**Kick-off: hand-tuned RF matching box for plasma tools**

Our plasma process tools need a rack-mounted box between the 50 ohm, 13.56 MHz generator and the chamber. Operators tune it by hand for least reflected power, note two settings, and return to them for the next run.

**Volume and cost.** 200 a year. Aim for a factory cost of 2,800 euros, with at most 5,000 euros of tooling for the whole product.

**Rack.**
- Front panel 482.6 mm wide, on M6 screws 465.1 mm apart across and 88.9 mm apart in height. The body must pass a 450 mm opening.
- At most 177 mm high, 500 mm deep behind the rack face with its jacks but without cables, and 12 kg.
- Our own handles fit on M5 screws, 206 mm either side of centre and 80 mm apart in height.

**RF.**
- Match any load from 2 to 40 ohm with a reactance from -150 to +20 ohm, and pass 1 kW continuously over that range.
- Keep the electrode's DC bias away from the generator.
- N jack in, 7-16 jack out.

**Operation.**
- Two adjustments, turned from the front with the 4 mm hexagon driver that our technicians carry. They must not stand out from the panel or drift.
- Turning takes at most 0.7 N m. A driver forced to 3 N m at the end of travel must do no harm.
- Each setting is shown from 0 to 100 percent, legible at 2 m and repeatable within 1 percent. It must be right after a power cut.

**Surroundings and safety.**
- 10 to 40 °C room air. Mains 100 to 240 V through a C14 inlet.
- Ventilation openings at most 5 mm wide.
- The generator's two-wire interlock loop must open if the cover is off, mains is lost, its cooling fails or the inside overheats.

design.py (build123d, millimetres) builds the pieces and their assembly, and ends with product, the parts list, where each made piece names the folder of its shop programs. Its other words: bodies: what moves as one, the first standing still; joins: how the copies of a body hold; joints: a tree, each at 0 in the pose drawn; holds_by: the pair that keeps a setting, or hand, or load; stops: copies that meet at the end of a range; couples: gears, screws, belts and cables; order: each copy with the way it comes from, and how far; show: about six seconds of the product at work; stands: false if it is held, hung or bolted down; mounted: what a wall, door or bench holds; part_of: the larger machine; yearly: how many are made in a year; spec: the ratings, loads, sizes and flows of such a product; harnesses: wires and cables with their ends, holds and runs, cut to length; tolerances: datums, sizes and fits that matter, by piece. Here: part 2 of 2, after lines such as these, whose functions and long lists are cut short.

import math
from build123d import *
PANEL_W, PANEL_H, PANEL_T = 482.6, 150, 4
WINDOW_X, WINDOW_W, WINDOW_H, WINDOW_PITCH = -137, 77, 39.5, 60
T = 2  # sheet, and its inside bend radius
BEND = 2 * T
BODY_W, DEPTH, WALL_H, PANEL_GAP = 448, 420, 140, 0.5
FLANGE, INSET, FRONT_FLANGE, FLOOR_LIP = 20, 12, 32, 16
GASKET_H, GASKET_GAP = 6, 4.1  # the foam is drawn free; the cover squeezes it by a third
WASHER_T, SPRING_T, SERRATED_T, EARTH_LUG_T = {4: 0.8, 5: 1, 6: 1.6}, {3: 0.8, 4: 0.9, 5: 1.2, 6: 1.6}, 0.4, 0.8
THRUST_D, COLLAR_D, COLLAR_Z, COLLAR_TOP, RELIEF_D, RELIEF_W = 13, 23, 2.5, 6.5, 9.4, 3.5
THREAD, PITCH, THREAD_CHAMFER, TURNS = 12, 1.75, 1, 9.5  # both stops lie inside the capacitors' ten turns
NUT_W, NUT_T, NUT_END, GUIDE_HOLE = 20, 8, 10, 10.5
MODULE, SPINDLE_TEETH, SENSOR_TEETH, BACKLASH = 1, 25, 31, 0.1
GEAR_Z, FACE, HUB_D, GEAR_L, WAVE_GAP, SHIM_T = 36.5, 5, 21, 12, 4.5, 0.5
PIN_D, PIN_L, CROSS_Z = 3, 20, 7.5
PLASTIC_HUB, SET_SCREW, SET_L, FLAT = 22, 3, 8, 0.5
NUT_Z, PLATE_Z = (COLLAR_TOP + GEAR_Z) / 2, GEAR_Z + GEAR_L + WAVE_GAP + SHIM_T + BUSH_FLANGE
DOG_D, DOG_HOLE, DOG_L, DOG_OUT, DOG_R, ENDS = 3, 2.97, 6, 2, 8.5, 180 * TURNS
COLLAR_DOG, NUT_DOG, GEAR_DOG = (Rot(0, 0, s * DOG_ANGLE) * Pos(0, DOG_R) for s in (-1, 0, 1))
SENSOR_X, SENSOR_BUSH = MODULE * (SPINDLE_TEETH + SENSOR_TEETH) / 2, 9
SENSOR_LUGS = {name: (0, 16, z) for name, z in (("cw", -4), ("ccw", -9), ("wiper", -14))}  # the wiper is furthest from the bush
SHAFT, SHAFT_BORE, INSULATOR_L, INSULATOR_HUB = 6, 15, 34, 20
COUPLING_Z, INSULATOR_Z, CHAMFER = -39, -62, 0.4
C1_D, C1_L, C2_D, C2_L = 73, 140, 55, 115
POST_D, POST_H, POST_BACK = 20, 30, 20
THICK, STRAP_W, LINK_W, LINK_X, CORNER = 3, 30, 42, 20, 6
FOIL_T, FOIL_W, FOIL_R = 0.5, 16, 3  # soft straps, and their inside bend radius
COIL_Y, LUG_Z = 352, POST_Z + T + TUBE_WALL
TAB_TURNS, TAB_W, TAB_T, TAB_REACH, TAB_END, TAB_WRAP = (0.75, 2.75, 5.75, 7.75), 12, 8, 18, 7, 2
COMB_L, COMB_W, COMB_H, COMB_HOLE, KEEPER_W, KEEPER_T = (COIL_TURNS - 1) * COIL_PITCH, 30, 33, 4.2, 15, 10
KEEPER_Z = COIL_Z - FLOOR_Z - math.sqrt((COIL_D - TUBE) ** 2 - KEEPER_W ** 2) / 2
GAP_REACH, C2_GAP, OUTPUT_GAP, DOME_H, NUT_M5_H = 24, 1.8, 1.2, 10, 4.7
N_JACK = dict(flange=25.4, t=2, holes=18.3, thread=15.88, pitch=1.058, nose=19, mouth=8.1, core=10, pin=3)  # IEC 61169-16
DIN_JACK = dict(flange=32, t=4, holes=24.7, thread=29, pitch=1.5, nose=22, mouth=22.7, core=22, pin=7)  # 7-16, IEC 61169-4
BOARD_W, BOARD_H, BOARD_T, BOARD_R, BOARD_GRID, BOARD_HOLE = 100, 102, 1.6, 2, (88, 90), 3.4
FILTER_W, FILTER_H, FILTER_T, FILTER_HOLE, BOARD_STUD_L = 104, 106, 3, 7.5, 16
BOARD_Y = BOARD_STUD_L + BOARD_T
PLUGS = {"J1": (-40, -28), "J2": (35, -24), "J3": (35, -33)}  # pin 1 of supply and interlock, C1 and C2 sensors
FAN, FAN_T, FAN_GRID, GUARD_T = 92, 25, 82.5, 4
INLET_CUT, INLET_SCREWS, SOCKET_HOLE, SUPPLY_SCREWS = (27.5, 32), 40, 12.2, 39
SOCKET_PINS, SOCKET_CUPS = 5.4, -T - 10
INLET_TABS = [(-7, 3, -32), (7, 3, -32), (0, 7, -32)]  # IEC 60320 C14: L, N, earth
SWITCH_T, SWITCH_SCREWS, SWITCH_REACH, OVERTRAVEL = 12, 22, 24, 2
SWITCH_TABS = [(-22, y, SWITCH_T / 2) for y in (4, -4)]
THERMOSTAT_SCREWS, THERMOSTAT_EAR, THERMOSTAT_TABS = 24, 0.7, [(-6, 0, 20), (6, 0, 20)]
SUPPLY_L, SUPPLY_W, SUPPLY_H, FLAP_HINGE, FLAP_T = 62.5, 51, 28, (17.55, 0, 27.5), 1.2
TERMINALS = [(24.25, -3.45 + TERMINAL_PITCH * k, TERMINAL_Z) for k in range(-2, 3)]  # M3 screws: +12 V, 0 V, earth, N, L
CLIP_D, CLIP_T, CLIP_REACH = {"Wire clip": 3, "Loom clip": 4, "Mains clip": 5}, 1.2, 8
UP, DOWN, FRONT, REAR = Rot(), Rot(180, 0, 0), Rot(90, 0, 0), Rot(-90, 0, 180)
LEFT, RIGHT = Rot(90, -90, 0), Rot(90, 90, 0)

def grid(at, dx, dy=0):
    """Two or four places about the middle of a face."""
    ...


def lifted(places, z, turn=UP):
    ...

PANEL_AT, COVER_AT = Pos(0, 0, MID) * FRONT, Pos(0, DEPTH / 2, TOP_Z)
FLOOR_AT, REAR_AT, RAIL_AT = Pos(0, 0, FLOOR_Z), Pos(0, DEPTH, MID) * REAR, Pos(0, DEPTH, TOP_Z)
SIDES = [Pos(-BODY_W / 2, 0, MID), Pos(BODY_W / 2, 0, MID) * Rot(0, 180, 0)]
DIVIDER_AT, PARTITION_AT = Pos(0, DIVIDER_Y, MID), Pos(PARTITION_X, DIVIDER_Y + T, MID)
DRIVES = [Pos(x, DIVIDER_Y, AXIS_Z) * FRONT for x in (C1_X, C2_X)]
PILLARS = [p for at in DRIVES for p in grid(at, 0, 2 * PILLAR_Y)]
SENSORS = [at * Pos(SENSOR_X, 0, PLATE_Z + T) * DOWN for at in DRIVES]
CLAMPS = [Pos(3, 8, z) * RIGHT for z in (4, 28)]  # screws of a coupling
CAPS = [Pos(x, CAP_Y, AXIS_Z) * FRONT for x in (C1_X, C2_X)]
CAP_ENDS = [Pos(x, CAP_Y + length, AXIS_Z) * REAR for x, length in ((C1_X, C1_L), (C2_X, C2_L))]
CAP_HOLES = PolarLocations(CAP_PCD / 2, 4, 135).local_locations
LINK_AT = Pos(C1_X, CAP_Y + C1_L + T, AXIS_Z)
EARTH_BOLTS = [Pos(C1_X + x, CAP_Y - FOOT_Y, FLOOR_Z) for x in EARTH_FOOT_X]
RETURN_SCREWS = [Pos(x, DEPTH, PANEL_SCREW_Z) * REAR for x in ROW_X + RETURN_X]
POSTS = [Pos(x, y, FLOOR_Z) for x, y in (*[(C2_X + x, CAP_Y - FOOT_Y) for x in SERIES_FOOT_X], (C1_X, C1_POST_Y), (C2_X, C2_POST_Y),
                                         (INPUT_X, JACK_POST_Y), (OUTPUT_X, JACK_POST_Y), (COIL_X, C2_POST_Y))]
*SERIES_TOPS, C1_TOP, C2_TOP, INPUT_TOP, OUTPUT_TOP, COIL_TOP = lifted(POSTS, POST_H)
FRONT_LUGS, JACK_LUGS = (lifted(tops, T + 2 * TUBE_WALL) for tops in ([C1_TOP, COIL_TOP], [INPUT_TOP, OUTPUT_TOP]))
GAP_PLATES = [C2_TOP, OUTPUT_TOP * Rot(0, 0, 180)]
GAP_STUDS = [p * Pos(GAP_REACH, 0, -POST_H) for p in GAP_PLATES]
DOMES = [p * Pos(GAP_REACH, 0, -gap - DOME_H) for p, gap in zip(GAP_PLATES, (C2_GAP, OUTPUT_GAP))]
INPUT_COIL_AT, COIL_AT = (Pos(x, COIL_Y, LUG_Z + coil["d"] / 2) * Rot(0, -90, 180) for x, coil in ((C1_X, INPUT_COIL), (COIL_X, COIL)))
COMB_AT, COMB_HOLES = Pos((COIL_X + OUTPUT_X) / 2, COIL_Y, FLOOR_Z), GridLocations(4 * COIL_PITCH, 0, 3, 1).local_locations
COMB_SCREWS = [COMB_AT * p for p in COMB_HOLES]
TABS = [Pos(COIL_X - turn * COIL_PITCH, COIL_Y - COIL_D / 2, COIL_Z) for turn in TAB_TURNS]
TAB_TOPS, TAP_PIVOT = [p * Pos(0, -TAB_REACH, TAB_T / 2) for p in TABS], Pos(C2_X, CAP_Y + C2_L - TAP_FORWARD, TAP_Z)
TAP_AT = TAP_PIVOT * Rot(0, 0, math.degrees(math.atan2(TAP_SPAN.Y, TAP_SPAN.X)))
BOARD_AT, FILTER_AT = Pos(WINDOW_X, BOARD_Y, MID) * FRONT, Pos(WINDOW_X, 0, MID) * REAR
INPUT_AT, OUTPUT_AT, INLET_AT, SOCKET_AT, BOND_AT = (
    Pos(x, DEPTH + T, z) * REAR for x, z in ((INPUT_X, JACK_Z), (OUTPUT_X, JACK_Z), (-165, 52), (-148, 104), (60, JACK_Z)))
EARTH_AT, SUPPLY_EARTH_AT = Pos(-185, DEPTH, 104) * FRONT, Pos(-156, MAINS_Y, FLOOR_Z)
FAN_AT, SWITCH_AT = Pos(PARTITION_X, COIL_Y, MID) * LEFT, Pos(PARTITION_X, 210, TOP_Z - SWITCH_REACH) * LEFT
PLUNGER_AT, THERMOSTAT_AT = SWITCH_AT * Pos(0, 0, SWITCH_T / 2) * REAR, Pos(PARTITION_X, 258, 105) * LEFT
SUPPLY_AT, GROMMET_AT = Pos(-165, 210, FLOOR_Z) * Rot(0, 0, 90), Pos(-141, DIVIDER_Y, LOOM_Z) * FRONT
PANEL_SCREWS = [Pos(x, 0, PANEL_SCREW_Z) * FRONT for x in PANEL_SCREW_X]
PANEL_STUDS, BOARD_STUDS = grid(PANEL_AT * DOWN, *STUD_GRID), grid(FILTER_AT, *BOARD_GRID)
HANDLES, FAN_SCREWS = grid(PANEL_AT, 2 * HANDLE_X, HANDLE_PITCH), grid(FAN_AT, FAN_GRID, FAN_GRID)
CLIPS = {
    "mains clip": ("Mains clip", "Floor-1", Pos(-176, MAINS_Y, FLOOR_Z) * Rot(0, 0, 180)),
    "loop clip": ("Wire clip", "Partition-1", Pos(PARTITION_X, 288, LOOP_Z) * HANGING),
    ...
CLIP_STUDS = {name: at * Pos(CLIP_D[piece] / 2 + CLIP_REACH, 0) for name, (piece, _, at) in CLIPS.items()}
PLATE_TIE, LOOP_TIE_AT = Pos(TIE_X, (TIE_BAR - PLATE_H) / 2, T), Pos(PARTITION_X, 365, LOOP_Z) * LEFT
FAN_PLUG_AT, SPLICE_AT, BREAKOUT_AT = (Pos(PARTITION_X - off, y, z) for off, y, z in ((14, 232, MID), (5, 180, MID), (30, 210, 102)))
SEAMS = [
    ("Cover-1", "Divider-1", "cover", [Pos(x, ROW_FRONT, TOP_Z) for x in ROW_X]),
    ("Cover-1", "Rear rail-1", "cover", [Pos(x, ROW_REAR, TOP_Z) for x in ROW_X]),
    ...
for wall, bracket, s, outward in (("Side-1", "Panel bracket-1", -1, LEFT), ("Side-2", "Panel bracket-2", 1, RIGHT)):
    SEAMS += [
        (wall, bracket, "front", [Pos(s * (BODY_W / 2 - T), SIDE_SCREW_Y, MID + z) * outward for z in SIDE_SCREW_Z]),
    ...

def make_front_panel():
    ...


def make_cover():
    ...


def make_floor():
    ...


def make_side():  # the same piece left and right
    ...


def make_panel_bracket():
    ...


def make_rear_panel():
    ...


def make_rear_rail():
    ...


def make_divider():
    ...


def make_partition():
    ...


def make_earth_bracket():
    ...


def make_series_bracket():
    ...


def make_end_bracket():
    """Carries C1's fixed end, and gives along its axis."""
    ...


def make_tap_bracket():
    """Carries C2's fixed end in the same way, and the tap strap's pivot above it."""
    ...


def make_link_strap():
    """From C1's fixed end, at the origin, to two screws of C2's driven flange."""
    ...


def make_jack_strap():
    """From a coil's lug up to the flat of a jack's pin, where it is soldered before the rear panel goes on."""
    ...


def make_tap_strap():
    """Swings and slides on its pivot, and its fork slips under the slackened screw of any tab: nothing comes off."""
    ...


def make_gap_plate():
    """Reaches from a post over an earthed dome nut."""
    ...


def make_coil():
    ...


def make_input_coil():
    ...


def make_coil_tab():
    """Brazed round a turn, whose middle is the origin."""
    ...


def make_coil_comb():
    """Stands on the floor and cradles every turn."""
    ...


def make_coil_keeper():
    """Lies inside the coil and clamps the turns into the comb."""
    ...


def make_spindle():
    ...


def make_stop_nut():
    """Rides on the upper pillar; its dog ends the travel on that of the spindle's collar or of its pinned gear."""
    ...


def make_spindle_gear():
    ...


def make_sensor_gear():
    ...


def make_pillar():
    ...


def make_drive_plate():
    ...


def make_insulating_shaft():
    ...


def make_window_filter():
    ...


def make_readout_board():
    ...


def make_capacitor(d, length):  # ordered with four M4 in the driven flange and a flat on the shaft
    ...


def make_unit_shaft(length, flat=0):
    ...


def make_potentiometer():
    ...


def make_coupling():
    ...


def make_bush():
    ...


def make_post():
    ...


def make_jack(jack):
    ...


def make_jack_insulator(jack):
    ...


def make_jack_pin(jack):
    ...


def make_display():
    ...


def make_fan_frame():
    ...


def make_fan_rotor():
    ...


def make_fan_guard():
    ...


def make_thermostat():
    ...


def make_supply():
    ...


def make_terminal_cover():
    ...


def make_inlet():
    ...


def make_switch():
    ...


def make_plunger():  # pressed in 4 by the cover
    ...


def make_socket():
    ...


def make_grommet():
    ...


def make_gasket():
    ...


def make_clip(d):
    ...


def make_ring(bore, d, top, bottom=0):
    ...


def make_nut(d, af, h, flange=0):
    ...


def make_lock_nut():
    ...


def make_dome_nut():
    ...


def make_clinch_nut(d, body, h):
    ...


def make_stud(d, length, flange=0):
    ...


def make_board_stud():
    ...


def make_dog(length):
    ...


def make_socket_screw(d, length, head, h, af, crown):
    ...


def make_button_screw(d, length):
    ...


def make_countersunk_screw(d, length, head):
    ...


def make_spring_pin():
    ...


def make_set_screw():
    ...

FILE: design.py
# ---- Fasteners: piece, stage of assembly (or the copy that it is pressed into or welded on), places

def lap(fastener, d, stage, places):
    """A screw or nut on a spring washer and a flat one."""
    return [(f"Washer M{d}", stage, places), (f"Spring washer M{d}", stage, lifted(places, WASHER_T[d])),
            (fastener, stage, lifted(places, WASHER_T[d] + SPRING_T[d]))]


FLANGE_LAPS = [[at * p * Pos(0, 0, t) for p, t in zip(CAP_HOLES, grips)] for at, grips in zip(CAPS, ([THICK] * 4, (2 * T, 2 * T, T, T)))]
EARTH_LAPS = {"inlet earth": lifted([EARTH_AT], EARTH_LUG_T), "jacks": [BOND_AT],  # over ring terminals inside; the chamber's bond is outside
              "supply earth": lifted([SUPPLY_EARTH_AT], EARTH_LUG_T)}
SEAM_SCREWS = {**dict.fromkeys(("Cover-1", "Side-1", "Side-2"), ("Cover screw", T)), "Mains inlet-1": ("Cover screw", 3),
               "Output jack-1": ("Case screw", DIN_JACK["t"]), "Cover switch-1": ("Switch screw", SWITCH_T),
               "Thermostat-1": ("Case screw", THERMOSTAT_EAR)}
HARDWARE = [
    *[("Clinch nut M3", inner, lifted(at, -T, DOWN)) for _, inner, _, at in SEAMS],
    ("Clinch nut M5", "Tap bracket-1", lifted([TAP_PIVOT], -T, DOWN)),
    ("Clinch nut M4", "Floor-1", lifted(PANEL_SCREWS, -T, DOWN)),
    ("Earth stud", "Rear panel-1", lifted([EARTH_AT, BOND_AT], -T)),
    ("Earth stud", "Floor-1", lifted([SUPPLY_EARTH_AT], -T)),
    ("Gap stud", "Floor-1", lifted(GAP_STUDS, -T)),
    ("Nut M5", "gaps", lifted(DOMES, -NUT_M5_H)),
    ("Dome nut", "gaps", DOMES),
    ("Panel stud", "Front panel-1", PANEL_STUDS),
    ("Board stud", "Front panel-1", BOARD_STUDS),
    ("Board screw", "board", lifted(BOARD_STUDS, BOARD_Y)),
    ("Panel screw", "front", lifted(PANEL_SCREWS, PANEL_T)),
    *[("Spring washer M4", stage, at) for stage, at in EARTH_LAPS.items()],
    *[("Nut M4", stage, lifted(at, SPRING_T[4])) for stage, at in EARTH_LAPS.items()],
    ("Flange nut", "studs", lifted(PANEL_STUDS, T)),
    *lap("Screw M4", 4, "pillars", lifted(PILLARS, -T, DOWN)),
    *lap("Screw M4", 4, "plates", lifted(PILLARS, PLATE_Z + T)),
    ("Screw M4", "earth", lifted(EARTH_BOLTS, -T, DOWN)),
    *lap("Nut M4", 4, "earth", lifted(EARTH_BOLTS, THICK)),
    ("Screw M4", "fan", lifted(FAN_SCREWS, -T, DOWN)),
    ("Guard screw", "guard", lifted(FAN_SCREWS, FAN_T + GUARD_T)),
    ("Lock nut", "fan corners", lifted(FAN_SCREWS, 4)),
    ("Post screw", "posts", lifted(POSTS, -T, DOWN)),
    ("Comb screw", "comb", lifted(COMB_SCREWS, -T, DOWN)),
    *[("Washer M5", "packing", lifted([INPUT_TOP, COIL_TOP], z)) for z in (0, WASHER_T[5])],
    *lap("Lap screw", 5, "laps", lifted(SERIES_TOPS, T)),
    *lap("Lug screw", 5, "laps", lifted([C2_TOP], 2 * T) + FRONT_LUGS),
    *lap("Lug screw", 5, "jack laps", lifted(JACK_LUGS, FOIL_T)),
    *lap("Link screw", 6, "ends", lifted(CAP_ENDS[:1], 2 * T)),
    *lap("End screw", 6, "ends", lifted(CAP_ENDS[1:], T)),
    *lap("Tap screw", 5, "tap", lifted([TAP_PIVOT, TAB_TOPS[0]], FOIL_T) + TAB_TOPS[1:]),
    ("Spring washer M3", "rear", lifted(RETURN_SCREWS, T)),
    ("Serrated washer M3", "supply", lifted(grid(SUPPLY_AT, SUPPLY_SCREWS), -T, DOWN)),
    ("Supply screw", "supply", lifted(grid(SUPPLY_AT, SUPPLY_SCREWS), -T - SERRATED_T, DOWN)),
]
for outer, _, stage, at in SEAMS:
    name, grip = SEAM_SCREWS.get(outer, ("Case screw", T + SPRING_T[3] if at is RETURN_SCREWS else T))
    HARDWARE.append((name, stage, lifted(at, grip)))
for name, (piece, sheet, at) in CLIPS.items():
    stud = [CLIP_STUDS[name]]
    HARDWARE += [("Clip stud", sheet, lifted(stud, -T)), (piece, name, [at]), ("Washer M4", name, lifted(stud, 2 * CLIP_T)),
                 ("Lock nut", name, lifted(stud, 2 * CLIP_T + WASHER_T[4]))]
for n, (at, laps) in enumerate(zip(DRIVES, FLANGE_LAPS), 1):
    HARDWARE += [
        *lap("Screw M4", 4, f"C{n}", laps),
        ("Dog pin", f"Spindle-{n}", lifted([at * COLLAR_DOG], COLLAR_TOP + DOG_OUT - DOG_L)),
        ("Dog pin", f"Spindle gear-{n}", lifted([at * GEAR_DOG], GEAR_Z - DOG_OUT + DOG_L, DOWN)),
        ("Stop pin", f"Stop nut-{n}", lifted([at * NUT_DOG], NUT_Z - NUT_T / 2 - DOG_OUT)),
        ("Clamp screw", f"coupling {n}", [at * Pos(0, 0, COUPLING_Z) * p for p in CLAMPS]),
        ("Spring pin", f"spindle {n}", [at * Pos(0, 0, GEAR_Z + CROSS_Z) * RIGHT]),
        ("Set screw", f"shaft {n}", [at * Pos(SHAFT / 2 - FLAT + SET_L, 0, INSULATOR_Z + CROSS_Z) * RIGHT]),
        ("Set screw", f"sensor {n}", [at * Pos(SENSOR_X + SHAFT / 2 + SET_L, 0, GEAR_Z + CROSS_Z) * RIGHT]),
    ]


def placed(piece, shape):
    return [p * shape for name, _, places in HARDWARE if name == piece for p in places]


def fasteners(stage):
    """Name and place of each fastener of a stage."""
    rows = [(name, when, p) for name, when, places in HARDWARE for p in places]
    return {f"{name}-{[r[0] for r in rows[:k]].count(name) + 1}": p for k, (name, when, p) in enumerate(rows) if when == stage}


if __name__ == "__main__":
    assembly = Compound(children=[
        PANEL_AT * make_front_panel(),  # Front panel-1
        COVER_AT * make_cover(),  # Cover-1
        FLOOR_AT * make_floor(),  # Floor-1
        *[p * make_side() for p in SIDES],  # Side
        *[p * make_panel_bracket() for p in SIDES],  # Panel bracket
        REAR_AT * make_rear_panel(),  # Rear panel-1
        RAIL_AT * make_rear_rail(),  # Rear rail-1
        DIVIDER_AT * make_divider(),  # Divider-1
        PARTITION_AT * make_partition(),  # Partition-1
        PARTITION_AT * Pos(INSET, BEND, WALL_H / 2 - GASKET_GAP) * make_gasket(),  # Shield gasket-1
        CAPS[0] * make_capacitor(C1_D, C1_L),  # Shunt capacitor-1
        CAPS[0] * make_unit_shaft(20, 10),  # Shunt capacitor shaft-1
        CAPS[1] * make_capacitor(C2_D, C2_L),  # Series capacitor-1
        CAPS[1] * make_unit_shaft(20, 10),  # Series capacitor shaft-1
        CAPS[0] * make_earth_bracket(),  # Earth bracket-1
        CAPS[1] * make_series_bracket(),  # Series bracket-1
        CAP_ENDS[0] * make_end_bracket(),  # End bracket-1
        CAP_ENDS[1] * make_tap_bracket(),  # Tap bracket-1
        *[p * make_post() for p in POSTS],  # Post
        LINK_AT * make_link_strap(),  # Link strap-1
        *[p * Rot(0, 0, 90) * make_jack_strap() for p in JACK_LUGS],  # Jack strap
        *[p * make_gap_plate() for p in GAP_PLATES],  # Gap plate
        INPUT_COIL_AT * make_input_coil(),  # Input coil-1
        COIL_AT * make_coil(),  # Coil-1
        *[p * make_coil_tab() for p in TABS],  # Coil tab
        COMB_AT * make_coil_comb(),  # Coil comb-1
        COMB_AT * Pos(0, 0, KEEPER_Z) * make_coil_keeper(),  # Coil keeper-1
        TAP_AT * make_tap_strap(),  # Tap strap-1
        INPUT_AT * make_jack(N_JACK),  # Input jack-1
        INPUT_AT * make_jack_insulator(N_JACK),  # Input jack insulator-1
        INPUT_AT * make_jack_pin(N_JACK),  # Input jack pin-1
        OUTPUT_AT * make_jack(DIN_JACK),  # Output jack-1
        OUTPUT_AT * make_jack_insulator(DIN_JACK),  # Output jack insulator-1
        OUTPUT_AT * make_jack_pin(DIN_JACK),  # Output jack pin-1
        *[p * make_spindle() for p in DRIVES],  # Spindle
        *[p * make_stop_nut() for p in lifted(DRIVES, NUT_Z)],  # Stop nut
        *[p * make_spindle_gear() for p in lifted(DRIVES, GEAR_Z)],  # Spindle gear
        *[p * make_ring(8.6, 11.8, WAVE_GAP) for p in lifted(DRIVES, GEAR_Z + GEAR_L)],  # Wave washer
        *[p * make_ring(8.1, 14, SHIM_T) for p in lifted(DRIVES, GEAR_Z + GEAR_L + WAVE_GAP)],  # Shim ring
        *[p * make_bush() for p in DRIVES + lifted(DRIVES, PLATE_Z, DOWN)],  # Bush
        *[p * make_pillar() for p in PILLARS],  # Pillar
        *[p * make_drive_plate() for p in lifted(DRIVES, PLATE_Z)],  # Drive plate
        *[p * make_coupling() for p in lifted(DRIVES, COUPLING_Z)],  # Oldham coupling
        *[p * make_insulating_shaft() for p in lifted(DRIVES, INSULATOR_Z)],  # Insulating shaft
        *[p * make_potentiometer() for p in SENSORS],  # Potentiometer
        *[p * make_unit_shaft(25) for p in SENSORS],  # Potentiometer shaft
        *[p * make_nut(SENSOR_BUSH, 12, 2.5) for p in lifted(SENSORS, T)],  # Potentiometer nut
        *[p * Pos(SENSOR_X, 0, GEAR_Z) * make_sensor_gear() for p in DRIVES],  # Sensor gear
        FILTER_AT * make_window_filter(),  # Window filter-1
        BOARD_AT * make_readout_board(),  # Readout board-1
        *[p * make_display() for p in lifted(grid(BOARD_AT, 0, WINDOW_PITCH), BOARD_T)],  # LED display
        FAN_AT * make_fan_frame(),  # Fan frame-1
        FAN_AT * make_fan_rotor(),  # Fan rotor-1
        FAN_AT * Pos(0, 0, FAN_T) * make_fan_guard(),  # Fan guard-1
        THERMOSTAT_AT * make_thermostat(),  # Thermostat-1
        SUPPLY_AT * make_supply(),  # Power supply-1
        SUPPLY_AT * make_terminal_cover(),  # Terminal cover-1
        INLET_AT * make_inlet(),  # Mains inlet-1
        SWITCH_AT * make_switch(),  # Cover switch-1
        PLUNGER_AT * make_plunger(),  # Cover switch plunger-1
        SOCKET_AT * make_socket(),  # Interlock socket-1
        SOCKET_AT * make_nut(12, 14, 2),  # Interlock socket nut-1
        GROMMET_AT * make_grommet(),  # Grommet-1
        *placed("Clinch nut M3", make_clinch_nut(3, 6.3, 1.5)),  # Clinch nut M3
        *placed("Clinch nut M4", make_clinch_nut(4, 7.9, 2)),  # Clinch nut M4
        *placed("Clinch nut M5", make_clinch_nut(5, 8.7, 2)),  # Clinch nut M5
        *placed("Cover screw", make_countersunk_screw(3, 8, 5.6)),  # Cover screw
        *placed("Panel screw", make_countersunk_screw(4, 10, 7.5)),  # Panel screw
        *placed("Case screw", make_button_screw(3, 8)),  # Case screw
        *placed("Board screw", make_button_screw(3, 6)),  # Board screw
        *placed("Supply screw", make_button_screw(3, 4)),  # Supply screw
        *placed("Switch screw", make_button_screw(3, 16)),  # Switch screw
        *placed("Screw M4", make_button_screw(4, 12)),  # Screw M4
        *placed("Guard screw", make_socket_screw(5, 10, 8, 2, 3, 1)),  # Guard screw
        *placed("Comb screw", make_socket_screw(4, 50, 7, 2.6, 2.5, 1)),  # Comb screw
        *placed("Post screw", make_socket_screw(5, 10, 9, 1.5, 3, 0.5)),  # Post screw
        *placed("Lug screw", make_socket_screw(5, 14, 8.5, 5, 4, 0.5)),  # Lug screw
        *placed("Lap screw", make_socket_screw(5, 12, 8.5, 5, 4, 0.5)),  # Lap screw
        *placed("End screw", make_socket_screw(6, 12, 10, 6, 5, 0.5)),  # End screw
        *placed("Link screw", make_socket_screw(6, 14, 10, 6, 5, 0.5)),  # Link screw
        *placed("Tap screw", make_socket_screw(5, 10, 8.5, 5, 4, 0.5)),  # Tap screw
        *placed("Clamp screw", make_socket_screw(3, 8, 5.5, 3, 2.5, 0.3)),  # Clamp screw
        *placed("Set screw", make_set_screw()),  # Set screw
        *placed("Spring pin", make_spring_pin()),  # Spring pin
        *placed("Dog pin", make_dog(DOG_L)),  # Dog pin
        *placed("Stop pin", make_dog(NUT_T + 2 * DOG_OUT)),  # Stop pin
        *placed("Panel stud", make_stud(4, 10, 5.5)),  # Panel stud
        *placed("Board stud", make_board_stud()),  # Board stud
        *placed("Gap stud", make_stud(5, 25)),  # Gap stud
        *placed("Earth stud", make_stud(4, 12)),  # Earth stud
        *placed("Clip stud", make_stud(4, 12)),  # Clip stud
        *placed("Wire clip", make_clip(CLIP_D["Wire clip"])),  # Wire clip
        *placed("Loom clip", make_clip(CLIP_D["Loom clip"])),  # Loom clip
        *placed("Mains clip", make_clip(CLIP_D["Mains clip"])),  # Mains clip
        *placed("Nut M4", make_nut(4, 7, 3.2)),  # Nut M4
        *placed("Nut M5", make_nut(5, 8, NUT_M5_H)),  # Nut M5
        *placed("Dome nut", make_dome_nut()),  # Dome nut
        *placed("Lock nut", make_lock_nut()),  # Lock nut
        *placed("Serrated washer M3", make_ring(3.2, 6, SERRATED_T)),  # Serrated washer M3
        *placed("Flange nut", make_nut(4, 7, 4.5, flange=10)),  # Flange nut
        *placed("Washer M4", make_ring(4.3, 9, WASHER_T[4])),  # Washer M4
        *placed("Washer M5", make_ring(5.3, 10, WASHER_T[5])),  # Washer M5
        *placed("Washer M6", make_ring(6.4, 12, WASHER_T[6])),  # Washer M6
        *placed("Spring washer M3", make_ring(3.1, 6.2, SPRING_T[3])),  # Spring washer M3
        *placed("Spring washer M4", make_ring(4.1, 7.6, SPRING_T[4])),  # Spring washer M4
        *placed("Spring washer M5", make_ring(5.1, 9.2, SPRING_T[5])),  # Spring washer M5
        *placed("Spring washer M6", make_ring(6.1, 11.8, SPRING_T[6])),  # Spring washer M6
    ])


# ---- The product

def made(name, material, finish, *threads):
    return {name: {"folder": name.lower().replace(" ", "_"), "material": material, "finish": finish, "threads": threads}}


def unit(bought, material, finish, grams, *threads):
    return {"bought": bought, "material": material, "finish": finish, "grams": grams, "threads": threads}


def thread(male, d, pitch, z0, z1, at=UP):
    return {"male": male, "d": d, "pitch": pitch, "from": point(at, 0, 0, z0), "to": point(at, 0, 0, z1)}


def point(at, *xyz):
    return [round(v, 3) for v in (at * Pos(*xyz)).position]


def way(at):
    return point(Rot(*at.orientation), 0, 0, 1)


def put(side, *copies, travel=60):
    return {"put": copies, "from": way(side), "travel": travel}


def fasten(stage):
    return [put(at, copy, travel=22) for copy, at in fasteners(stage).items()]


def group(name, first, *steps):
    """Built aside, on the first copies with what is pressed into them."""
    return {"group": name, "steps": [{"put": first}, *fasten(first[0]), *steps]}


def last(stage):
    return [*fasteners(stage)][-1]


def close(*clips):
    return [step for name in clips for step in fasten(name)]


def clipped(*clips):
    return {name: {"by": [*fasteners(name)][0], "at": point(at, 0, 0, CLIP_D[piece] / 2 + CLIP_T), "along": way(at * FRONT), "after": last(name)}
            for name, (piece, _, at) in CLIPS.items() if name in clips}


def tied(copy, bar, **more):
    return {"tie": copy, "at": point(bar, 0, 0, CLIP_D["Wire clip"] / 2), "along": way(bar * LEFT), **more}


def terminal(copy, by, at, pins, out, **more):
    """A wire's end at one point, or several at named points, of the unit that stands at `at`."""
    if isinstance(pins, dict):
        more["pins"] = {name: point(at, *p) for name, p in pins.items()}
        pins = sum(map(Vector, pins.values()), Vector()) / len(pins)
    return {"on": copy, "by": by, "at": point(at, *pins), "out": way(out), **more}


def loop_tabs(k, **more):
    """Insulated receptacles on one tab of the thermostat and one of the cover switch."""
    return {"thermostat": terminal("Thermostat-1", "spade 6.3", THERMOSTAT_AT, THERMOSTAT_TABS[k], LEFT, **more),
            "switch": terminal("Cover switch-1", "spade 4.8", SWITCH_AT, SWITCH_TABS[k], REAR, row=way(LEFT), **more)}


def fan_plug(out, mates):
    return {"by": "JST SM 3", "at": FAN_PLUG_AT.position, "out": way(out), "row": way(UP), "mates": mates}


def covered(cover, *via):
    return {"via": via, "cover": cover}


def sensor_lead(n, colour, drop, *via):
    """Soldered, sleeved and tied to its drive plate on the bench. It follows the floor, well under the gears, and ends in a bight."""
    bar = DRIVES[n - 1] * Pos(0, 0, PLATE_Z) * PLATE_TIE
    bight = [point(BOARD_AT * Pos(PLUGS[f"J{n + 1}"]), *p) for p in ((-10, -30, -8 * n), (-24, -14, -30), (-8, 0, -36))]
    return {
        "name": f"Sensor lead {n}", "after": f"Potentiometer nut-{n}",
        "ends": {"lugs": terminal(f"Potentiometer-{n}", "solder", SENSORS[n - 1], SENSOR_LUGS, DOWN),
                 "board": {"board": "Readout board-1", "ref": f"J{n + 1}", "keyed": f"marker sleeve J{n + 1}, as on the board; {colour} wiper wire"}},
        "holds": {"tie": tied(f"Drive plate-{n}", bar), **clipped(*via)},
        "runs": [covered("sleeve", "lugs", 28, "tie"), covered("twisted", "tie", drop, point(bar, -15, -10, 4), *via, 130, *bight, "board")],
        "wires": [["+5V", "board.1", "lugs.cw", "AWG24 orange", 0.001], [f"WIPER{n}", "board.2", "lugs.wiper", f"AWG24 {colour}", 0.001],
                  ["GND", "board.3", "lugs.ccw", "AWG24 black", 0.001]]}


def drive_steps(n):
    return [
        group(f"spindle {n}", [f"Spindle-{n}"], group(f"nut {n}", [f"Stop nut-{n}"]), put(FRONT, f"@nut {n}", travel=70),
              group(f"gear {n}", [f"Spindle gear-{n}"]), put(FRONT, f"@gear {n}"),
              *fasten(f"spindle {n}"), put(FRONT, f"Wave washer-{n}"), put(FRONT, f"Shim ring-{n}")),
        put(FRONT, f"@spindle {n}"),
        group(f"plate {n}", [f"Drive plate-{n}"], put(REAR, f"Bush-{n + 2}"),
              put(FRONT, f"Potentiometer-{n}", f"Potentiometer shaft-{n}"), put(REAR, f"Potentiometer nut-{n}"),
              put(REAR, f"Sensor gear-{n}"), *fasten(f"sensor {n}")),
        put(FRONT, f"@plate {n}", travel=80), put(REAR, f"Oldham coupling-{n}"),
    ]


SHEET, COPPER, BARE = "aluminium 5052-H32", "copper ETP", "brushed aluminium"  # copper is half hard, the thin straps annealed
C1 = "variable vacuum capacitor 150 to 1500 pF 5 kV, 73 x 140, 10 turns, tapped flanges"
C2 = "variable vacuum capacitor 25 to 500 pF 8 kV, 55 x 115, 10 turns, tapped flanges"
POT = "ten-turn potentiometer 22 mm, 10k linear, M9 bush"
FAN_UNIT = "axial fan 92 x 92 x 25, 12 V, 87 m3/h, with locked-rotor alarm lead"
SWITCH = "door interlock plunger switch, normally open, 5 A 250 V"
SUPPLY = "enclosed power supply 12 V 15 W, 1.3 A, 62.5 x 51 x 28, for 100 to 240 V mains"
SOCKET = "two-pole interlock panel socket, M12 x 1, 125 V 5 A"
SET_THREAD = thread(False, SET_SCREW, 0.5, SHAFT / 2, PLASTIC_HUB / 2, Pos(0, 0, CROSS_Z) * RIGHT)
pieces = {
    **made("Front panel", SHEET, "#cfd1cf paint"), **made("Cover", SHEET, "#b5ab9e brushed aluminium"), **made("Floor", SHEET, BARE),
    **made("Side", SHEET, BARE), **made("Rear panel", SHEET, "aluminium"), **made("Rear rail", SHEET, BARE),
    **made("Divider", SHEET, BARE), **made("Partition", SHEET, BARE), **made("Drive plate", SHEET, BARE),
    **made("Panel bracket", SHEET, BARE), **made("Earth bracket", COPPER, "tin"), **made("Series bracket", COPPER, "silver"),
    **made("End bracket", COPPER, "silver"), **made("Tap bracket", COPPER, "silver"), **made("Link strap", COPPER, "silver"),
    **made("Jack strap", COPPER, "silver"), **made("Tap strap", COPPER, "silver"), **made("Gap plate", COPPER, "silver"),
    **made("Coil", COPPER, "silver"), **made("Input coil", COPPER, "silver"), **made("Coil comb", "PTFE", "white plastic"),
    **made("Coil keeper", "PEEK", "#b8a88a plastic", *[thread(False, 4, 0.7, 0, KEEPER_T, p) for p in COMB_HOLES]),
    **made("Coil tab", "brass C360", "silver", thread(False, 5, 0.8, TAB_T / 2, -TAB_T / 2, Pos(0, -TAB_REACH))),
    **made("Spindle", "free-cutting steel 11SMnPb30", "blackened steel", thread(True, THREAD, PITCH, COLLAR_TOP + RELIEF_W, GEAR_Z)),
    **made("Stop nut", "brass C360", "brass", thread(False, THREAD, PITCH, -NUT_T / 2, NUT_T / 2)),
    **made("Spindle gear", "brass C360", "brass"),
    **made("Sensor gear", "acetal (POM)", "white plastic", SET_THREAD),
    **made("Insulating shaft", "PEEK", "#b8a88a plastic", SET_THREAD),
    **made("Pillar", "brass C360", "brass"),
    **made("Window filter", "acrylic", "#2e3134 smoked acrylic"), **made("Readout board", "FR4", "black plastic"),  # without firmware
    "Potentiometer": unit(POT, "PBT and brass", "blue plastic", 18, thread(True, SENSOR_BUSH, 0.75, 0, 8)),
    "Potentiometer shaft": unit(POT, "stainless steel", "stainless steel", 5),
    "Potentiometer nut": unit(POT, "brass", "nickel", 1.5, thread(False, SENSOR_BUSH, 0.75, 0, 2.5)),
    "Oldham coupling": unit("Oldham coupling 3 N m, 25 x 32, clamp hubs, bore 8, for 1.9 offset and 3 degrees", "aluminium", "aluminium", 32,
                            *[thread(False, 3, 0.5, -3.5, -12, p) for p in CLAMPS]),
    "Bush": unit("flanged sintered bush 8 x 12 x 8, flange 16 x 2", "sintered bronze SINT-A50, oil-soaked", "bronze", 4.5),
    "Post": unit("steatite standoff insulator 20 x 30, M5 inserts", "steatite with brass inserts", "white ceramic", 26,
                 thread(False, 5, 0.8, 0, 10), thread(False, 5, 0.8, POST_H, POST_H - 10)),
    "LED display": unit("super bright red seven-segment LED display, 4 digits of 14.2, CC56-12SRWA", "epoxy", "#401818 plastic", 8),
    "Fan frame": unit(FAN_UNIT, "pbt, glass-filled", "black plastic", 50),
    "Fan rotor": unit(FAN_UNIT, "pbt, glass-filled", "dark grey plastic", 34),
    "Fan guard": unit("finger guard for a 92 mm fan", "pa6", "black plastic", 14),
    "Thermostat": unit("snap-disc thermostat KSD301, 50 C, normally closed, 10 A 250 V", "phenolic", "black plastic", 6),
    "Power supply": unit(SUPPLY, "aluminium", "aluminium", 130, *[thread(False, 3, 0.5, 0, 2, p) for p in grid(UP, SUPPLY_SCREWS)]),
    "Terminal cover": unit(SUPPLY, "pc", "clear", 1),
    # Its drawer holds a 5 x 20 fuse, T 1 A, in the live lead; the fuse is not listed as a piece
    "Mains inlet": unit("IEC appliance inlet C14, 10 A, with fuse, screwed, 4.8 mm tabs", "pa6", "black plastic", 18),
    "Cover switch": unit(SWITCH, "pbt", "black plastic", 11),
    "Cover switch plunger": unit(SWITCH, "pbt", "white plastic", 1),
    "Interlock socket": unit(SOCKET, "zinc alloy, nickel plated", "nickel", 6, thread(True, 12, 1, -T, 7.5)),
    "Interlock socket nut": unit(SOCKET, "brass, nickel plated", "nickel", 1, thread(False, 12, 1, 0, 2)),
    "Grommet": {**unit("rubber grommet for a 25 mm hole, 25 x 19, 2 mm panel", "rubber", "black rubber", 3), "flexible": True},
    "Shield gasket": unit("self-adhesive conductive foam EMI strip 10 x 6", "foam", "grey fabric", 5),
    **{name: {**unit(f"nylon P-clip {d} mm, 10 wide, M4, black", "pa6", "black plastic", 0.6), "flexible": True}
       for name, d in CLIP_D.items()},
    "Spring pin": {**unit("slotted spring pin ISO 8752 3 x 20, heavy duty, 6.32 kN", "spring steel", "blackened steel", 0.5), "flexible": True},
    **{name: unit(f"hardened dowel pin 3 m6 x {length}, steel, ISO 8734", "hardened steel, 60 HRC", "ground steel", length / 18)
       for name, length in (("Dog pin", DOG_L), ("Stop pin", NUT_T + 2 * DOG_OUT))},
    # It presses with 30 N, and with 19 to 41 N if its gap is 0.9 off; drawn as the ring that it fills
    "Wave washer": unit("multi-turn wave spring washer for 8 mm shaft, 12 outside, free height 7, solid 2.4, 12 N/mm",
                        "spring steel", "bright steel", 0.9),
    "Shim ring": unit("shim ring 8 x 14 x 0.5, steel, DIN 988", "steel", "bright steel", 0.4),
    "Tap screw": unit("brass socket cap screw M5 x 10", "brass", "brass", 3.4, thread(True, 5, 0.8, 0, -10)),
    "Comb screw": unit("PEEK low head screw M4 x 50", "PEEK", "#b8a88a plastic", 0.9, thread(True, 4, 0.7, 0, -50)),
    "Post screw": unit("extra low head socket screw M5 x 10", "stainless steel 304", "stainless steel", 2, thread(True, 5, 0.8, 0, -10)),
    "Guard screw": unit("self-tapping fan screw 5 x 10", "steel", "zinc steel", 1.5, thread(True, 5, -1.6, 0, -10)),
    "Panel stud": unit("weld stud M4 x 10, ISO 13918 PT, AlMg3", SHEET, "aluminium", 0.4, thread(True, 4, 0.7, 2, 10)),
    "Board stud": unit("tapped weld stud 5 x 16, M3 inside, ISO 13918 IT, AlMg3", SHEET, "aluminium", 0.7,
                       thread(False, 3, 0.5, BOARD_STUD_L, BOARD_STUD_L - 6)),
    "Cover screw": unit("DIN 965 M3x8 countersunk screw", "stainless steel 304", "stainless steel", 0.5, thread(True, 3, 0.5, -1.5, -8)),

    "Panel screw": unit("DIN 965 M4x10 countersunk screw", "stainless steel 304", "stainless steel", 1.1, thread(True, 4, 0.7, -2, -10)),
    "Flange nut": unit("DIN 6923 M4 flange nut", "stainless steel 304", "stainless steel", 1.3, thread(False, 4, 0.7, 0, 4.5)),
    "Serrated washer M3": unit("serrated lock washer M3, DIN 6798 A, 3.2 x 6 x 0.4", "spring steel", "zinc steel", 0.06),
    "Spring washer M3": unit("spring lock washer M3, DIN 127 B, 3.1 x 6.2 x 0.8", "spring steel", "zinc steel", 0.1),
    "Spring washer M4": unit("spring lock washer M4, DIN 127 B, 4.1 x 7.6 x 0.9", "spring steel", "zinc steel", 0.2),
    "Spring washer M5": unit("spring lock washer M5, DIN 127 B, 5.1 x 9.2 x 1.2", "phosphor bronze", "bronze", 0.4),
    "Spring washer M6": unit("spring lock washer M6, DIN 127 B, 6.1 x 11.8 x 1.6", "phosphor bronze", "bronze", 1),
    **{name: {"bought": size, "finish": "stainless steel"} for name, size in {
        "Clinch nut M3": "CLINCH M3", "Clinch nut M4": "CLINCH M4", "Earth stud": "STUD M4x12", "Nut M4": "ISO4032 M4",
        "Case screw": "ISO7380 M3x8", "Board screw": "ISO7380 M3x6", "Supply screw": "ISO7380 M3x4",
        "Switch screw": "ISO7380 M3x16", "Screw M4": "ISO7380 M4x12", "Clip stud": "STUD M4x12", "Lock nut": "ISO10511 M4",
        "Lap screw": "ISO4762 M5x12", "Lug screw": "ISO4762 M5x14", "End screw": "ISO4762 M6x12", "Link screw": "ISO4762 M6x14",
        "Clinch nut M5": "CLINCH M5", "Gap stud": "STUD M5x25", "Nut M5": "ISO4032 M5", "Dome nut": "DIN1587 M5",
        "Set screw": "ISO4026 M3x8",  # bought with a nylon locking patch
        "Clamp screw": "ISO4762 M3x8",  # these come with the coupling
        "Washer M4": "ISO7089 M4", "Washer M5": "ISO7089 M5", "Washer M6": "ISO7089 M6"}.items()},
}
pieces["Jack strap"]["flexible"] = pieces["Tap strap"]["flexible"] = True
for name, bought, length, grams in (("Shunt", C1, C1_L, 1650), ("Series", C2, C2_L, 770)):
    pieces[f"{name} capacitor"] = unit(bought, "copper and ceramic", "silver", grams, thread(False, 6, 1, -length, 8 - length),
                                       *[thread(False, 4, 0.7, 0, -10, p) for p in CAP_HOLES])
    pieces[f"{name} capacitor shaft"] = unit(bought, "stainless steel", "stainless steel", 7)
for name, bought, jack, grams in (("Input", "N jack, 50 ohm, four-hole flange", N_JACK, 26),
                                  ("Output", "7-16 jack, 50 ohm, four-hole flange", DIN_JACK, 60)):
    pieces[f"{name} jack"] = unit(bought, "brass", "nickel", grams, thread(True, jack["thread"], jack["pitch"], jack["nose"] - 12, jack["nose"] - 1.5))
    pieces[f"{name} jack insulator"] = unit(bought, "PTFE", "white plastic", grams / 8)
    pieces[f"{name} jack pin"] = unit(bought, "phosphor bronze", "silver", jack["pin"] ** 2 / 5)

CHANNELS, ALONG = (1, 2), [0, 1, 0]
PRESSED_INTO = [*dict.fromkeys(inner for _, inner, _, _ in SEAMS), "Tap bracket-1",
                *[f"{piece}-{n}" for piece in ("Spindle", "Spindle gear", "Stop nut") for n in CHANNELS]]

# Wiring. None enters the RF bay. Mains keeps to the floor of the service bay, and low voltage to the partition.
# The bights at the board's three plugs let the front panel be laid face down before the case
harnesses = [
    # Protective earth has a locking receptacle and a stud of its own, both on the rear panel.
    {"name": "Inlet earth", "after": last("jacks"),
     "ends": {"inlet": terminal("Mains inlet-1", "spade 4.8", INLET_AT, INLET_TABS[2], FRONT),
              "stud": terminal("Earth stud-1", "ring M4", EARTH_AT, (0, 0, 0), DOWN, row=way(EARTH_AT))},
     "runs": [["inlet", 90, point(INLET_AT, 6, 20, -54), "stud"]],
     "wires": [["PE", "inlet.1", "stud.1", "0.75 mm2 green-yellow"]]},
    {"name": "Supply earth", "after": last("supply"),
     "ends": {"supply": terminal("Power supply-1", "ring M3", SUPPLY_AT, TERMINALS[2], REAR, row=way(UP)),
              "stud": terminal("Earth stud-3", "ring M4", SUPPLY_EARTH_AT, (0, 0, 0), FRONT, row=way(UP))},
     "runs": [["supply", 58, "stud"]],
     "wires": [["PE", "supply.1", "stud.1", "0.75 mm2 green-yellow"]]},
    # Fully insulated receptacles; the sleeve is a second insulation, and keeps an end that comes loose by its neighbour.
    {"name": "Mains lead", "after": last("board clip"),
     "ends": {"inlet": terminal("Mains inlet-1", "spade 4.8", INLET_AT, dict(zip("LN", INLET_TABS)), FRONT, after=last("jack laps")),
              "supply": terminal("Power supply-1", "ring M3", SUPPLY_AT, dict(zip("NL", TERMINALS[3:])), REAR, row=way(UP))},
     "holds": clipped("mains clip"),
     "runs": [covered("sleeve", "inlet", 94, point(INLET_AT, 4, 0, -70), "mains clip", 68, "supply")],
     "wires": [["L", "inlet.L", "supply.L", "0.75 mm2 brown", 0.35], ["N", "inlet.N", "supply.N", "0.75 mm2 blue", 0.35]]},
    # Interlock loop: socket - thermostat - the board's relay - cover switch - socket. The socket's cups are soldered and
    # sleeved on the bench, and the rear panel parts from the case at the receptacles.
    {"name": "Interlock lead", "after": "Interlock socket nut-1",
     "ends": {"socket": terminal("Interlock socket-1", "solder", SOCKET_AT, (0, 0, SOCKET_CUPS), FRONT, row=way(LEFT), pitch=SOCKET_PINS),
              **loop_tabs(0, after=last("jack laps"))},
     "holds": {"tie": tied("Partition-1", LOOP_TIE_AT, after=last("loop clip")), **clipped("loop clip")},
     "runs": [covered("twisted", "socket", 82, point(SOCKET_AT, 0, 4, -26), point(SOCKET_AT, -10, 24, -33), "tie", 78, "loop clip"),
              ["loop clip", 74, point(THERMOSTAT_AT, -12, 14, 40), "thermostat"], ["loop clip", 52, point(THERMOSTAT_AT, -6, 22, 16), "switch"]],
     "wires": [["LOOP_IN", "socket.1", "thermostat.1", "AWG22 white", 0.1], ["LOOP_OUT", "socket.2", "switch.1", "AWG22 violet", 0.1]]},
    # The fan's own leads, cut short and crimped: it is changed without opening the loom.
    {"name": "Fan lead", "after": last("guard"),
     "ends": {"fan": terminal("Fan frame-1", "lead", FAN_AT, (FAN / 2, 0, 2), FRONT, row=way(UP), pitch=1.4),
              "plug": fan_plug(REAR, "Control loom.fan")},
     "holds": clipped("fan clip"),
     "runs": [["fan", 25, "fan clip", 43, "plug"]],
     "wires": [["GND", "fan.1", "plug.1", "AWG24 black", 0.22], ["+12V", "fan.2", "plug.2", "AWG24 red", 0.22],
               ["FAN_OK", "fan.3", "plug.3", "AWG24 yellow", 0.003]]},
    # Two crimped splices under shrink tube share 12 V between board and fan, so that each terminal takes one wire.
    {"name": "Control loom", "after": last("supply earth"),
     "ends": {"board": {"board": "Readout board-1", "ref": "J1"}, "fan": fan_plug(FRONT, "Fan lead.plug"), **loop_tabs(1),
              "supply": terminal("Power supply-1", "fork M3", SUPPLY_AT, dict(zip(("plus", "minus"), TERMINALS)), REAR, row=way(UP)),
              "splice": {"by": "splice", "at": SPLICE_AT.position, "along": ALONG, "row": way(UP), "pitch": 4}},
     "holds": {**clipped("board clip", "branch clip", "supply clip"), "breakout": {"at": BREAKOUT_AT.position, "along": ALONG}},
     "runs": [covered("ties", "branch clip", 114, point(GROMMET_AT, 8, 1, -14), point(GROMMET_AT, -8, -3, 8), "board clip",
                      150, *[point(BOARD_AT * Pos(PLUGS["J1"]), *p) for p in ((-22, -4, -50), (0, -28, -44), (24, -8, -40))], "board"),
              ["branch clip", 48, "splice", 46, "fan"], ["splice", 60, "supply clip", 72, "supply"],
              covered("twisted", "branch clip", 78, "breakout"),
              ["breakout", 58, point(THERMOSTAT_AT, 18, 0, 44), "thermostat"], ["breakout", 66, point(THERMOSTAT_AT, 6, 12, 22), "switch"]],
     "wires": [["+12V", "supply.plus", "splice.1", "AWG20 red", 0.4], ["GND", "supply.minus", "splice.2", "AWG20 black", 0.4],
               ["+12V", "splice.1", "board.1", "AWG22 red", 0.18], ["GND", "splice.2", "board.2", "AWG22 black", 0.18],
               ["+12V", "splice.1", "fan.2", "AWG22 red", 0.22], ["GND", "splice.2", "fan.1", "AWG22 black", 0.22],
               ["FAN_OK", "fan.3", "board.3", "AWG22 yellow", 0.003],
               ["LOOP_A", "thermostat.1", "board.4", "AWG22 white", 0.1], ["LOOP_B", "switch.1", "board.5", "AWG22 violet", 0.1]]},
    sensor_lead(1, "white", 63, "sensor clip 1"),
    sensor_lead(2, "grey", 65, "drive clip", 140, "sensor clip 2"),
]

product = {
    "name": "Rack-mount RF matching box",
    "yearly": 200,
    "pieces": pieces,
    "bodies": {
        "frame": [], "fan": ["Fan rotor-1"], "plunger": ["Cover switch plunger-1"], "terminal cover": ["Terminal cover-1"],
        **{f"spindle {n}": [f"Spindle-{n}", f"Spindle gear-{n}", f"Oldham coupling-{n}", f"Insulating shaft-{n}", f"{name} capacitor shaft-1",
                            *[copy for stage in ("Spindle-", "Spindle gear-", "spindle ", "coupling ", "shaft ") for copy in fasteners(f"{stage}{n}")]]
           for n, name in zip(CHANNELS, ("Shunt", "Series"))},
        **{f"sensor {n}": [f"Potentiometer shaft-{n}", f"Sensor gear-{n}", *fasteners(f"sensor {n}")] for n in CHANNELS},
        **{f"stop {n}": [f"Stop nut-{n}", f"Stop pin-{n}"] for n in CHANNELS},
    },
    "joins": [
        *[[copy, host, "press"] for host in PRESSED_INTO for copy in fasteners(host)],
        *[[copy, "Front panel-1", "weld"] for copy in fasteners("Front panel-1")],  # capacitor-discharge stud welds
        *[join for n in CHANNELS for join in (
            [f"Bush-{n}", "Divider-1", "press"], [f"Bush-{n + 2}", f"Drive plate-{n}", "press"],
            [f"Oldham coupling-{n}", f"Spindle-{n}", "clamp"], [f"Oldham coupling-{n}", f"Insulating shaft-{n}", "clamp"],
            [f"Spring pin-{n}", f"Spindle gear-{n}", "press"], [f"Spring pin-{n}", f"Spindle-{n}", "press"],
            [f"LED display-{n}", "Readout board-1", "solder"])],
        ["Input jack pin-1", "Jack strap-1", "solder"], ["Output jack pin-1", "Jack strap-2", "solder"],
        *[[f"Coil tab-{k + 1}", "Coil-1", "solder"] for k in range(len(TABS))],  # silver braze, by torch
        ["Window filter-1", "Front panel-1", "glue"],  # elastic transfer tape down both margins
        ["Shield gasket-1", "Partition-1", "glue"],  # by its own adhesive tape
    ],
    "joints": [
        *[joint for n, at, sensor in zip(CHANNELS, DRIVES, SENSORS) for joint in (
            {"name": f"tune {n}", "type": "hinge", "on": "frame", "moves": f"spindle {n}", "at": at.position, "axis": ALONG,
             "range": [-ENDS, ENDS], "holds_by": [f"Wave washer-{n}", f"Spindle gear-{n}"]},
            {"name": f"sensor {n}", "type": "hinge", "on": "frame", "moves": f"sensor {n}", "at": sensor.position, "axis": ALONG,
             "range": [s * ENDS * SPINDLE_TEETH / SENSOR_TEETH for s in (-1, 1)]},  # 7.7 of the potentiometer's ten turns
            {"name": f"stop {n}", "type": "slide", "on": "frame", "moves": f"stop {n}", "at": point(at, 0, 0, NUT_Z),
             "axis": ALONG, "range": [-TURNS * PITCH / 2, TURNS * PITCH / 2]})],
        {"name": "fan", "type": "hinge", "on": "frame", "moves": "fan", "at": FAN_AT.position, "axis": way(FAN_AT)},
        {"name": "plunger", "type": "slide", "on": "frame", "moves": "plunger", "at": PLUNGER_AT.position, "axis": way(UP), "range": [-OVERTRAVEL, 0]},
        {"name": "terminal cover", "type": "hinge", "on": "frame", "moves": "terminal cover", "at": point(SUPPLY_AT, *FLAP_HINGE),
         "axis": way(SUPPLY_AT * FRONT), "range": [0, 95], "holds_by": "hand"},
    ],
    "couples": [couple for n in CHANNELS for couple in (
        {"follows": f"sensor {n}", "drive": f"tune {n}", "ratio": -SPINDLE_TEETH / SENSOR_TEETH, "between": [f"Sensor gear-{n}", f"Spindle gear-{n}"]},
        {"follows": f"stop {n}", "drive": f"tune {n}", "ratio": -PITCH / 360, "between": [f"Stop nut-{n}", f"Spindle-{n}"]})],
    "stops": [{"joint": f"tune {n}", "at": at, "between": [f"Stop pin-{n}", *fasteners(f"{piece}-{n}")]}
              for n in CHANNELS for at, piece in ((-ENDS, "Spindle"), (ENDS, "Spindle gear"))],
    "harnesses": harnesses,
    "order": [
        {"put": ["Floor-1"]}, *fasten("Floor-1"),
        put(UP, *[f"Post-{k + 1}" for k in range(len(POSTS))]), *fasten("posts"), *fasten("gaps"),
        group("divider", ["Divider-1"], put(FRONT, "Bush-1", "Bush-2", "Grommet-1", *[f"Pillar-{k + 1}" for k in range(len(PILLARS))]),
              *fasten("pillars"), *drive_steps(1), *drive_steps(2), *fasten("plates")),
        put(UP, "@divider"), *fasten("divider"), *close("sensor clip 1", "drive clip", "sensor clip 2"),
        # Each capacitor is screwed to its bracket on the bench; its coupling takes up the offset. The coupling is clamped
        # with the dogs together, and C1 an eighth of a turn off its least value, C2 a quarter.
        group("C1", ["Earth bracket-1"], put(REAR, "Shunt capacitor-1", "Shunt capacitor shaft-1"), *fasten("C1"),
              put(FRONT, "Insulating shaft-1"), *fasten("shaft 1")),
        {"put": ["@C1"], "path": [[0, 14, 0], [0, 0, PANEL_H]]}, *fasten("earth"), *fasten("coupling 1"), put(REAR, "End bracket-1"),
        group("C2", ["Series bracket-1"], put(REAR, "Series capacitor-1", "Series capacitor shaft-1"), put(LEFT, "Link strap-1"),
              *fasten("C2"), put(FRONT, "Insulating shaft-2"), *fasten("shaft 2")),
        {"put": ["@C2"], "path": [[0, 14, 0], [0, 0, PANEL_H]]}, put(UP, "Gap plate-1", "Gap plate-2"),
        group("tap bracket", ["Tap bracket-1"]), put(REAR, "@tap bracket"), *fasten("ends"), *fasten("packing"),
        {"put": ["Input coil-1"], "path": [[0, 0, 5], [0, 5, 0], [0, 0, 120]]}, put(UP, "Coil comb-1"),
        group("coil", ["Coil-1"], put(FRONT, *[f"Coil tab-{k + 1}" for k in range(len(TABS))])), put(UP, "@coil", travel=120),
        {"put": ["Coil keeper-1"], "path": [[0, 0, 10], [COMB_L + 20, 0, 0]]}, *fasten("comb"), *fasten("laps"), *fasten("coupling 2"),
        put(UP, "Tap strap-1"), *fasten("tap"),
        group("partition", ["Partition-1"], put(LEFT, "Fan frame-1", "Fan rotor-1"), put(LEFT, "Cover switch-1", "Cover switch plunger-1"),
              put(LEFT, "Thermostat-1"), *fasten("fan"),
              *[{"put": [nut], "path": [[-6, 0, 0], [0, (at.position.Y - COIL_Y) / 3, 0], [-40, 0, 0]]}
                for nut, at in fasteners("fan corners").items()],
              put(LEFT, "Fan guard-1"), *fasten("guard"), *close("fan clip"), put(UP, "Shield gasket-1")),
        put(UP, "@partition", travel=PANEL_H), *fasten("partition"),
        # The service bay is wired from the left before the sides go on; the loom's plug goes forward through the grommet.
        put(UP, "Power supply-1", "Terminal cover-1"), *fasten("supply"), *fasten("supply earth"),
        *close("supply clip", "branch clip", "board clip", "mains clip"),
        group("left", ["Side-1"]), put(LEFT, "@left"), group("right", ["Side-2"]), put(RIGHT, "@right"), *fasten("sides"),
        group("rear", ["Rear panel-1"], group("rail", ["Rear rail-1"]), put(FRONT, "@rail"),
              *[put(REAR, f"{name} jack-1", f"{name} jack insulator-1", f"{name} jack pin-1") for name in ("Input", "Output")],
              put(REAR, "Mains inlet-1"), put(FRONT, "Interlock socket-1"), put(REAR, "Interlock socket nut-1"), *fasten("jacks"),
              *fasten("inlet earth"), put(DOWN, "Jack strap-1", "Jack strap-2")),
        put(REAR, "@rear"), *fasten("rear"), *fasten("jack laps"), *close("loop clip"),
        group("front", ["Front panel-1"], *[group(f"bracket {n}", [f"Panel bracket-{n}"]) for n in (1, 2)],
              put(REAR, "@bracket 1"), put(REAR, "@bracket 2"), *fasten("studs"), put(REAR, "Window filter-1"),
              group("board", ["Readout board-1"], put(FRONT, "LED display-1", "LED display-2")), put(REAR, "@board"), *fasten("board")),
        put(FRONT, "@front"), *fasten("front"),
        put(UP, "Cover-1"), *fasten("cover"),
    ],
    "show": [
        {"light": True, "seconds": 0.5},
        {"move": {"tune 1": ENDS, "fan": 1440}, "seconds": 2, "steady": True},
        {"move": {"tune 2": -ENDS, "fan": 2880}, "seconds": 2, "steady": True},
        {"move": {"tune 1": 720, "tune 2": -540, "fan": 3960}, "seconds": 1.5, "steady": True},
    ],
    "tolerances": {"together": [["Spindle", "Spindle gear"]]},  # the pin's hole is drilled through both, not reamed
    "part_of": "plasma process tool",
    "stands": False,
    "mounted": ["Front panel-1"],  # by four M6 rack screws, which belong to the rack
    "spec": {
        "size": [PANEL_W, None, PANEL_H], "grams": 10900, "range_c": [10, 40],
        "volts": 230, "watts": 1000,  # mains volts, but RF watts passed on: fan and readout take under 15 W of mains
        "mates": [["Front panel-1", "rack 19"], ["Input jack-1", "N jack"], ["Output jack-1", "7-16 jack"]],
        "work": [{"drive": f"tune {n}", "by": "hand", "out": f"tune {n}", "travel": 2 * ENDS, "newtons": 200} for n in CHANNELS],  # N mm
        "loads": [{"joint": f"tune {n}", "newton_metres": 0.5} for n in CHANNELS],
    },
}
